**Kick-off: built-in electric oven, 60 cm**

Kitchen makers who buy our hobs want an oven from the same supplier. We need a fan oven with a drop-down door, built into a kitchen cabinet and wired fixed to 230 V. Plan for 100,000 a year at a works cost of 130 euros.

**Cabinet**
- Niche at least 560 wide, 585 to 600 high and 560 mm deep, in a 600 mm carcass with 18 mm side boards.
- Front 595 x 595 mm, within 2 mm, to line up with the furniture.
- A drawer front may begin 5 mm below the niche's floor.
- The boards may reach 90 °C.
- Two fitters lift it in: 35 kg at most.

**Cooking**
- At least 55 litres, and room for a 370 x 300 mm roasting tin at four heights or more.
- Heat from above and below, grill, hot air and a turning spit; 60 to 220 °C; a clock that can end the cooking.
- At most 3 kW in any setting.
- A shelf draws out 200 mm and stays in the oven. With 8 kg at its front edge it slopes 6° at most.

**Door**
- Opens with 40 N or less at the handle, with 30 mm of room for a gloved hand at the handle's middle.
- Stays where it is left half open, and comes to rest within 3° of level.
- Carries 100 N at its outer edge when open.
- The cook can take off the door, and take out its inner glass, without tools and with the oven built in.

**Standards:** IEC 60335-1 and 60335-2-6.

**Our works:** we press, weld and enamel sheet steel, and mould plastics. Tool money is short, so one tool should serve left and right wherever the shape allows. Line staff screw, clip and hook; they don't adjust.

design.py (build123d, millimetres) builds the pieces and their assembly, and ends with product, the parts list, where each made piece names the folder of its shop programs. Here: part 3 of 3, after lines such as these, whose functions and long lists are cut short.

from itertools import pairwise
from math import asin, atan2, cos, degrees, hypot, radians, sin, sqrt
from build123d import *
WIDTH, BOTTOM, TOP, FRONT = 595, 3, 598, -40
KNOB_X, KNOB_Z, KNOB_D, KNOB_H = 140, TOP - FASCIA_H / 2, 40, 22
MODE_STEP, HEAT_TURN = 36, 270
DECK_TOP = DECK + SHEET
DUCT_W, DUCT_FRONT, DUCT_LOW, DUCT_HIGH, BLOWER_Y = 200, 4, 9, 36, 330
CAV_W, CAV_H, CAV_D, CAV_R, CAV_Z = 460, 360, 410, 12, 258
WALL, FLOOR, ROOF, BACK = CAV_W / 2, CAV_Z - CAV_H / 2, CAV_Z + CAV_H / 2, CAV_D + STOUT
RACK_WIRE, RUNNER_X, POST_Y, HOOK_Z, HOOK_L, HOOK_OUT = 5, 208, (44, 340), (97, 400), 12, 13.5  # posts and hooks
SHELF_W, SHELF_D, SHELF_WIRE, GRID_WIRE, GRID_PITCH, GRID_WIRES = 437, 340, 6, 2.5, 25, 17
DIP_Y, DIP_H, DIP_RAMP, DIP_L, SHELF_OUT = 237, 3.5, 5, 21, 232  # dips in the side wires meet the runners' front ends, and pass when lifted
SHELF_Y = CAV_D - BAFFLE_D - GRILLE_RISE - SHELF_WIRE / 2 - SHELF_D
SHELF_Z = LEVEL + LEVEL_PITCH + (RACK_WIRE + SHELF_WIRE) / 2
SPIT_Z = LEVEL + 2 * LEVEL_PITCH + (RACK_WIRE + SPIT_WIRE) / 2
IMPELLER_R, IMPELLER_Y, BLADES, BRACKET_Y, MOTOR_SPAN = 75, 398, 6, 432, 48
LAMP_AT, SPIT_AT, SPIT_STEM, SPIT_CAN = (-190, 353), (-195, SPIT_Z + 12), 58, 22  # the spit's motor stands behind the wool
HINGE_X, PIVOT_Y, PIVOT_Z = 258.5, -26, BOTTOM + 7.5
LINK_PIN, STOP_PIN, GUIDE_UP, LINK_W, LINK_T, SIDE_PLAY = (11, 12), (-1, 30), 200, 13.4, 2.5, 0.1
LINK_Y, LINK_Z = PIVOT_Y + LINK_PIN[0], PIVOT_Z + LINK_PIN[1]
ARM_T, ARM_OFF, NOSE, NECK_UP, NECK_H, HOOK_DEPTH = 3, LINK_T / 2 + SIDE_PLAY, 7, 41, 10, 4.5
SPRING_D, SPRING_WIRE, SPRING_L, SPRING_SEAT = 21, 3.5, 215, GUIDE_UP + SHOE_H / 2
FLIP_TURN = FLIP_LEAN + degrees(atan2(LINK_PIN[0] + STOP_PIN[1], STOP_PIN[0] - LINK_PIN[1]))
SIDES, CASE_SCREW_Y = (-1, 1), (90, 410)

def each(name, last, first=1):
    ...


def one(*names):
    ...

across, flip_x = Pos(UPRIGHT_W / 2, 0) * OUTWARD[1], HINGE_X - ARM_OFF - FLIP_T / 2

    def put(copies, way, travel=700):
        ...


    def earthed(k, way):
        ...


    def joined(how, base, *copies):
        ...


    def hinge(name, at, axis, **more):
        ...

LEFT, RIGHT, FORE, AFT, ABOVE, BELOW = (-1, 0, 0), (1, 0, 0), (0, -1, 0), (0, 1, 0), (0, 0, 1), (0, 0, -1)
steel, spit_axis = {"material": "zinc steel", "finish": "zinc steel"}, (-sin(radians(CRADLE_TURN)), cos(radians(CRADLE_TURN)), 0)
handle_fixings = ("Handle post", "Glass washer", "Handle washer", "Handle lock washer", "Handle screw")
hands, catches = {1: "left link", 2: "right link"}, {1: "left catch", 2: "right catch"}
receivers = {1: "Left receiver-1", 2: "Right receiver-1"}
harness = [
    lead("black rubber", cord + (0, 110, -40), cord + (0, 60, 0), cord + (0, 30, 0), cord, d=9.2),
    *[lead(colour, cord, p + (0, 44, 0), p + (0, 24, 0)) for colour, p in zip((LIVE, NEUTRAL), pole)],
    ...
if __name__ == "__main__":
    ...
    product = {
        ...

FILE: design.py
        "joins": [
            # laser seams round the cavity; spot welds at feet, clips, cover and rail; projection welds at the cups' rims; resistance welds in the wirework
            *joined("weld", "Cavity wrapper-1", "Cavity roof-1", "Front frame-1", "Cavity back-1", "Element clip-2", "Element cover-1", *each("Rack cup", 8)),
            *joined("weld", "Cavity roof-1", "Front frame-1", "Cavity back-1", "Element clip-1", "Vapour tube-1"),
            *joined("weld", "Cavity back-1", *each("Cavity foot", 2)),
            *joined("weld", "Pane rail-1", *each("Door upright", 2)),
            *[j for k in range(4) for j in joined("weld", f"Rack post-{k + 1}", *each("Runner", k // 2 * 10 + 10, k // 2 * 10 + 1), *each("Guide wire", k // 2 * 5 + 5, k // 2 * 5 + 1))],
            *joined("weld", "Shelf frame-1", "Shelf bar-1", *each("Shelf wire", GRID_WIRES)),
            *joined("weld", "Shelf bar-1", *each("Shelf wire", GRID_WIRES)),
            *[[f"{pin} rivet-{k}", f"{sheet}-{k}", "stake"] for k in (1, 2) for pin, sheet in (("Pivot", "Door upright"), ("Stop", "Door upright"), ("Guide", "Door upright"), ("Link", "Hinge arm"))],
            *[[tie, wool, "tie"] for tie in each("Tie wire", 2) for wool in one("Lower insulation", "Upper insulation")],
            *joined("clamp", "Sensor-1", *each("Sensor clip", 2)),
            ["Door gasket-1", "Front frame-1", "snap"], ["Oven lamp holder-1", "Cavity back-1", "snap"],
            ["Pilot lamp-1", "Fascia-1", "snap"], ["Cord grip-1", "Rear cover-1", "snap"],
            *joined("snap", "Door cap-1", *each("Door upright", 2)),
            ["Grommet-1", "Rear sheet-1", "snap"], *joined("snap", "Front frame-1", *each("Door buffer", 2)),
            *[[stud, sheet, "weld"] for stud, sheet in zip(each("Earth stud", 3), ["Carrier-1", "Control plate-1", "Cavity foot-2"])],  # the third is masked from the enamel
            *joined("press", "Knob-1", "Selector spindle-1", "Knob ring-1"), *joined("press", "Knob-2", "Thermostat spindle-1", "Knob ring-2"),
            *joined("glue", "Outer pane-1", "Trim tape-1", *each("Door upright", 2)),  # the uprights lie in a bed of silicone, drawn without thickness
            ["Door trim-1", "Trim tape-1", "glue"], ["Display window-1", "Timer housing-1", "glue"],
            *joined("glue", "Timer board-1", *each("Key pad", 3)),
        ],
        "joints": [
            # the springs shut it from about 35 degrees; the brake holds it from there to 80, and its weight keeps it on the stop
            hinge("door", (0, PIVOT_Y, PIVOT_Z), RIGHT, range=[0, 90], holds_by=one("Brake shoe", "Hinge link")),
            *[hinge(body, (s * HINGE_X, LINK_Y, LINK_Z), RIGHT) for s, body in zip(SIDES, hands.values())],
            *[hinge(body, (s * flip_x, LINK_Y, LINK_Z), RIGHT, range=[0, FLIP_TURN], after={"door": 90}) for s, body in zip(SIDES, catches.values())],
            # shelf and spit frame lie on their runners by their weight, and are lifted over the stop to come out
            *[{"name": name, "type": "slide", "on": "oven", "moves": name, "at": (0, SHELF_Y, z), "axis": FORE, "range": [0, SHELF_OUT], "after": {"door": 90}, "lifts_off": True}
              for name, z in (("shelf", SHELF_Z), ("spit frame", SPIT_Z))],
            # the detents and the thermostat's end stops are inside the bought units
            hinge("mode", (-KNOB_X, FRONT, KNOB_Z), AFT, holds_by=one("Selector spindle", "Selector")),
            hinge("heat", (KNOB_X, FRONT, KNOB_Z), AFT, range=[0, HEAT_TURN], holds_by=one("Thermostat spindle", "Thermostat")),
            hinge("fan", (0, BRACKET_Y, CAV_Z), AFT),
            hinge("blower", (0, BLOWER_Y + 40, DECK_TOP + 38), LEFT),
            hinge("spit", (SPIT_AT[0], BACK, SPIT_AT[1]), spit_axis),
        ],
        "stops": [
            {"joint": "door", "at": 0, "between": one("Door upright", "Door buffer")},
            {"joint": "door", "at": 90, "between": one("Guide rivet", "Hinge link")},
            *[{"joint": body, "at": at, "between": [f"Hinge catch-{k}", other]} for k, body in catches.items() for at, other in ((0, receivers[k]), (FLIP_TURN, f"Stop rivet-{k}"))],
            {"joint": "shelf", "at": 0, "between": one("Shelf frame", "Fan baffle")},
            {"joint": "shelf", "at": SHELF_OUT, "between": ["Shelf frame-1", "Runner-3"]},
            {"joint": "spit frame", "at": 0, "between": one("Spit frame", "Fan baffle")},
            {"joint": "spit frame", "at": SHELF_OUT, "between": ["Spit frame-1", "Runner-5"]},
        ],
        "loops": [{"between": [body, "door"], "type": "slot", "at": (s * HINGE_X, LINK_Y, LINK_Z + GUIDE_UP), "axis": RIGHT, "along": ABOVE} for s, body in zip(SIDES, hands.values())],
        "springs": [{"copy": f"Hinge spring-{k}", "from": ["door", (s * HINGE_X, LINK_Y, LINK_Z + SPRING_SEAT)], "to": [body, (s * HINGE_X, LINK_Y, LINK_Z + SPRING_SEAT + SPRING_L)]} for s, (k, body) in zip(SIDES, hands.items())],
        "cables": harness,
        "order": [
            put(one("Cavity wrapper"), ABOVE), put(each("Rack cup", 4), LEFT), put(each("Rack cup", 8, 5), RIGHT), put(["Element clip-2"], BELOW), put(one("Element cover"), BELOW),
            put(one("Cavity roof"), ABOVE), put(one("Front frame"), FORE), put(one("Cavity back"), AFT),
            put(each("Cavity foot", 2), AFT), put(["Earth stud-3"], AFT), {"put": ["Element clip-1"], "path": [(0, 0, -30), (0, -200, 0)]}, put(one("Vapour tube"), ABOVE),
            put(list(receivers.values()), AFT), put(each("Receiver screw", 4), FORE), put(one("Thermal limiter"), AFT), put(each("Limiter screw", 2), AFT),
            {"put": one("Top and grill element"), "path": [(0, -50, 0), (0, 0, -60), (0, -500, 0)]},
            put(one("Ring element"), FORE), put(each("Element screw", 4), FORE), put(one("Bottom element"), AFT), put(each("Bottom screw", 2), FORE),
            {"group": "fan drive", "steps": [put(one("Motor bracket"), FORE), put(one("Fan motor", "Fan motor shaft"), AFT), put(each("Motor washer", 2), FORE), put(each("Motor screw", 2), FORE)]},
            put(["@fan drive"], AFT), put(one("Spit motor", "Spit motor socket"), spit_axis), put(each("Back screw", 4), FORE), *earthed(3, AFT),
            *[put([copy], FORE) for copy in ("Impeller washer-1", "Impeller-1", "Impeller washer-2", "Impeller nut-1", "Fan baffle-1")],
            put(each("Baffle screw", 4), FORE), put(one("Oven lamp holder", "Oven lamp bulb", "Oven lamp glass"), FORE),
            *[{"put": copies, "path": [(0, 0, -80), (0, -500, 0)]} for copies in (each("Sensor clip", 2), each("Sensor screw", 2))],
            put(one("Lower insulation"), BELOW), put(one("Upper insulation"), ABOVE), {"put": each("Tie wire", 2), "in_place": "tied"},
            put(one("Rear insulation"), AFT), put(one("Rear sheet"), AFT), put(one("Grommet"), AFT),
            put(one("Base"), BELOW), put(each("Foot screw", 2), BELOW),
            {"group": "deck", "steps": [
                put(one("Carrier"), ABOVE), put(one("Earth stud"), ABOVE), *earthed(1, ABOVE), put(one("Blower", "Blower rotor"), ABOVE),
                put(one("Terminal block", "Blower switch", "Duct"), ABOVE), put(each("Carrier screw", 8) + each("Switch screw", 2), ABOVE)]},
            put(["@deck"], ABOVE), put(one("Left side"), LEFT), put(one("Right side"), RIGHT),
            put(each("Casing screw", 4) + each("Casing screw", 10, 9) + each("Cover screw", 2), LEFT), put(each("Casing screw", 8, 5) + each("Casing screw", 12, 11) + each("Cover screw", 4, 3), RIGHT),
            {"group": "timer", "steps": [
                put(one("Timer board"), AFT), put(each("Key pad", 3), FORE), put(one("Timer housing"), FORE), put(one("Display window"), FORE), put(each("Board screw", 4), AFT)]},
            {"group": "panel", "steps": [
                put(one("Control plate"), AFT), put(["Earth stud-2"], AFT), *earthed(2, AFT),
                put(one("Selector", "Selector spindle"), AFT), put(one("Thermostat", "Thermostat spindle"), AFT), put(["@timer"], FORE),
                put(each("Control screw", 4) + each("Timer screw", 2), FORE), put(one("Fascia"), FORE), put(each("Fascia screw", 4), AFT), put(one("Pilot lamp"), FORE)]},
            put(["@panel"], FORE), put(["Mounting strip-1"], LEFT), put(["Mounting strip-2"], RIGHT), put(each("Strip screw", 4), LEFT), put(each("Strip screw", 8, 5), RIGHT),
            put(one("Sensor"), AFT), put(one("Rear cover"), AFT), put(one("Cord grip"), AFT), put(one("Top cover"), ABOVE),
            put(each("Cover screw", 6, 5) + each("Cover screw", 10, 9), LEFT), put(each("Cover screw", 8, 7) + each("Cover screw", 12, 11), RIGHT),
            put(one("Door gasket") + each("Door buffer", 2), FORE),
            *[step for k, s in enumerate(SIDES) for step in (
                {"group": f"rack {k + 1}", "steps": [put(each("Runner", 10 * k + 10, 10 * k + 1), ABOVE), *[
                    {"put": [f"Rack post-{2 * k + n}"], "path": [(-s * 2, y * 2, 0), (0, y * 30, 0), (s * 60, 0, 0)]} for n, y in ((1, 1), (2, -1))],
                    put(each("Guide wire", 5 * k + 5, 5 * k + 1), (s, 0, 0))]},
                {"put": [f"@rack {k + 1}"], "turn": {"at": (s * WALL, 0, HOOK_Z[1]), "axis": AFT, "angle": s * 3}, "path": [(0, 0, HOOK_L - 1.5), (-s * 60, 0, 0), (0, -500, 0)]})],
            {"group": "grid", "steps": [put(one("Shelf frame"), ABOVE), put(one("Shelf bar"), ABOVE), put(each("Shelf wire", GRID_WIRES), ABOVE)]},
            *[{"put": [copy], "path": [(0, 0, DIP_H + 0.2), (0, -700, 0)]} for copy in ("@grid", "Spit frame-1")],
            *[{"group": f"hinge {k}", "steps": [
                put([f"Hinge link-{k}"], ABOVE), put([f"Hinge spring-{k}"], BELOW), put([f"Hinge arm-{k}"], outside), put([f"Hinge catch-{k}"], inside), put([f"Link rivet-{k}"], inside)]}
              for k, outside, inside in ((1, LEFT, RIGHT), (2, RIGHT, LEFT))],  # a jig holds the springs squeezed until the guide rivets are set
            {"group": "glazing", "steps": [put(one("Inner pane"), ABOVE), put(each("Pane pad", 2), BELOW), put(each("Pane pad", 4, 3), ABOVE)]},
            {"group": "door leaf", "steps": [
                put(each("Door upright", 2), FORE), put(one("Pane rail"), AFT), put(["@hinge 1"], FORE), put(["@hinge 2"], FORE),
                put(each("Disc spring", 4), FORE), put(each("Brake shoe", 4), FORE), put(each("Pivot spacer", 2), BELOW),
                {"put": each("Pivot rivet", 2) + each("Stop rivet", 2) + each("Guide rivet", 2), "path": [(45, 0, 0), (0, -100, 0)]},
                put(one("Outer pane"), FORE), put(one("Trim tape"), FORE), put(one("Door trim"), FORE), put(each("Handle post", 2), FORE), put(one("Handle"), FORE),
                *[put(each(name, 2), AFT) for name in handle_fixings[1:]], {"put": ["@glazing"], "path": [(0, 0, 12), (0, 100, 0)]}, put(one("Door cap"), ABOVE)]},
            {"put": ["@door leaf"], "path": [(0, 0, HOOK_DEPTH + 0.2), (0, -700, 0)]},  # hooked in with the catches flipped forward; stowed, they lock the arms in their slots
            *[step for k in (1, 2) for step in ({"group": f"dial {k}", "steps": [put([f"Knob-{k}"], FORE), put([f"Knob ring-{k}"], AFT)]}, put([f"@dial {k}"], FORE))],
        ],
        "show": [
            {"move": {"mode": 3 * MODE_STEP, "heat": 216}, "seconds": 1},
            {"light": True, "seconds": 0.4},
            {"move": {"fan": 1080, "blower": 1080, "spit": 30}, "seconds": 1, "steady": True},
            {"move": {"door": 90}, "seconds": 1.2},
            {"move": {"shelf": 220}, "seconds": 0.9},
            {"move": {"shelf": 0}, "seconds": 0.7},
            {"move": {"door": 0}, "seconds": 1},
        ],
        "carries": [{"on": each("Shelf wire", 14, 4), "newtons": 100}],
        "stands": False,
        "mounted": ["Base-1", *each("Mounting strip", 2)],
        "spec": {"size": [WIDTH, None, TOP], "grams": 35000, "volts": 230, "watts": 2600, "loads": [{"joint": "door", "newtons": 100}],
                 "hot": {"Top and grill element-1": 700, "Bottom element-1": 550, "Ring element-1": 550}},
    }
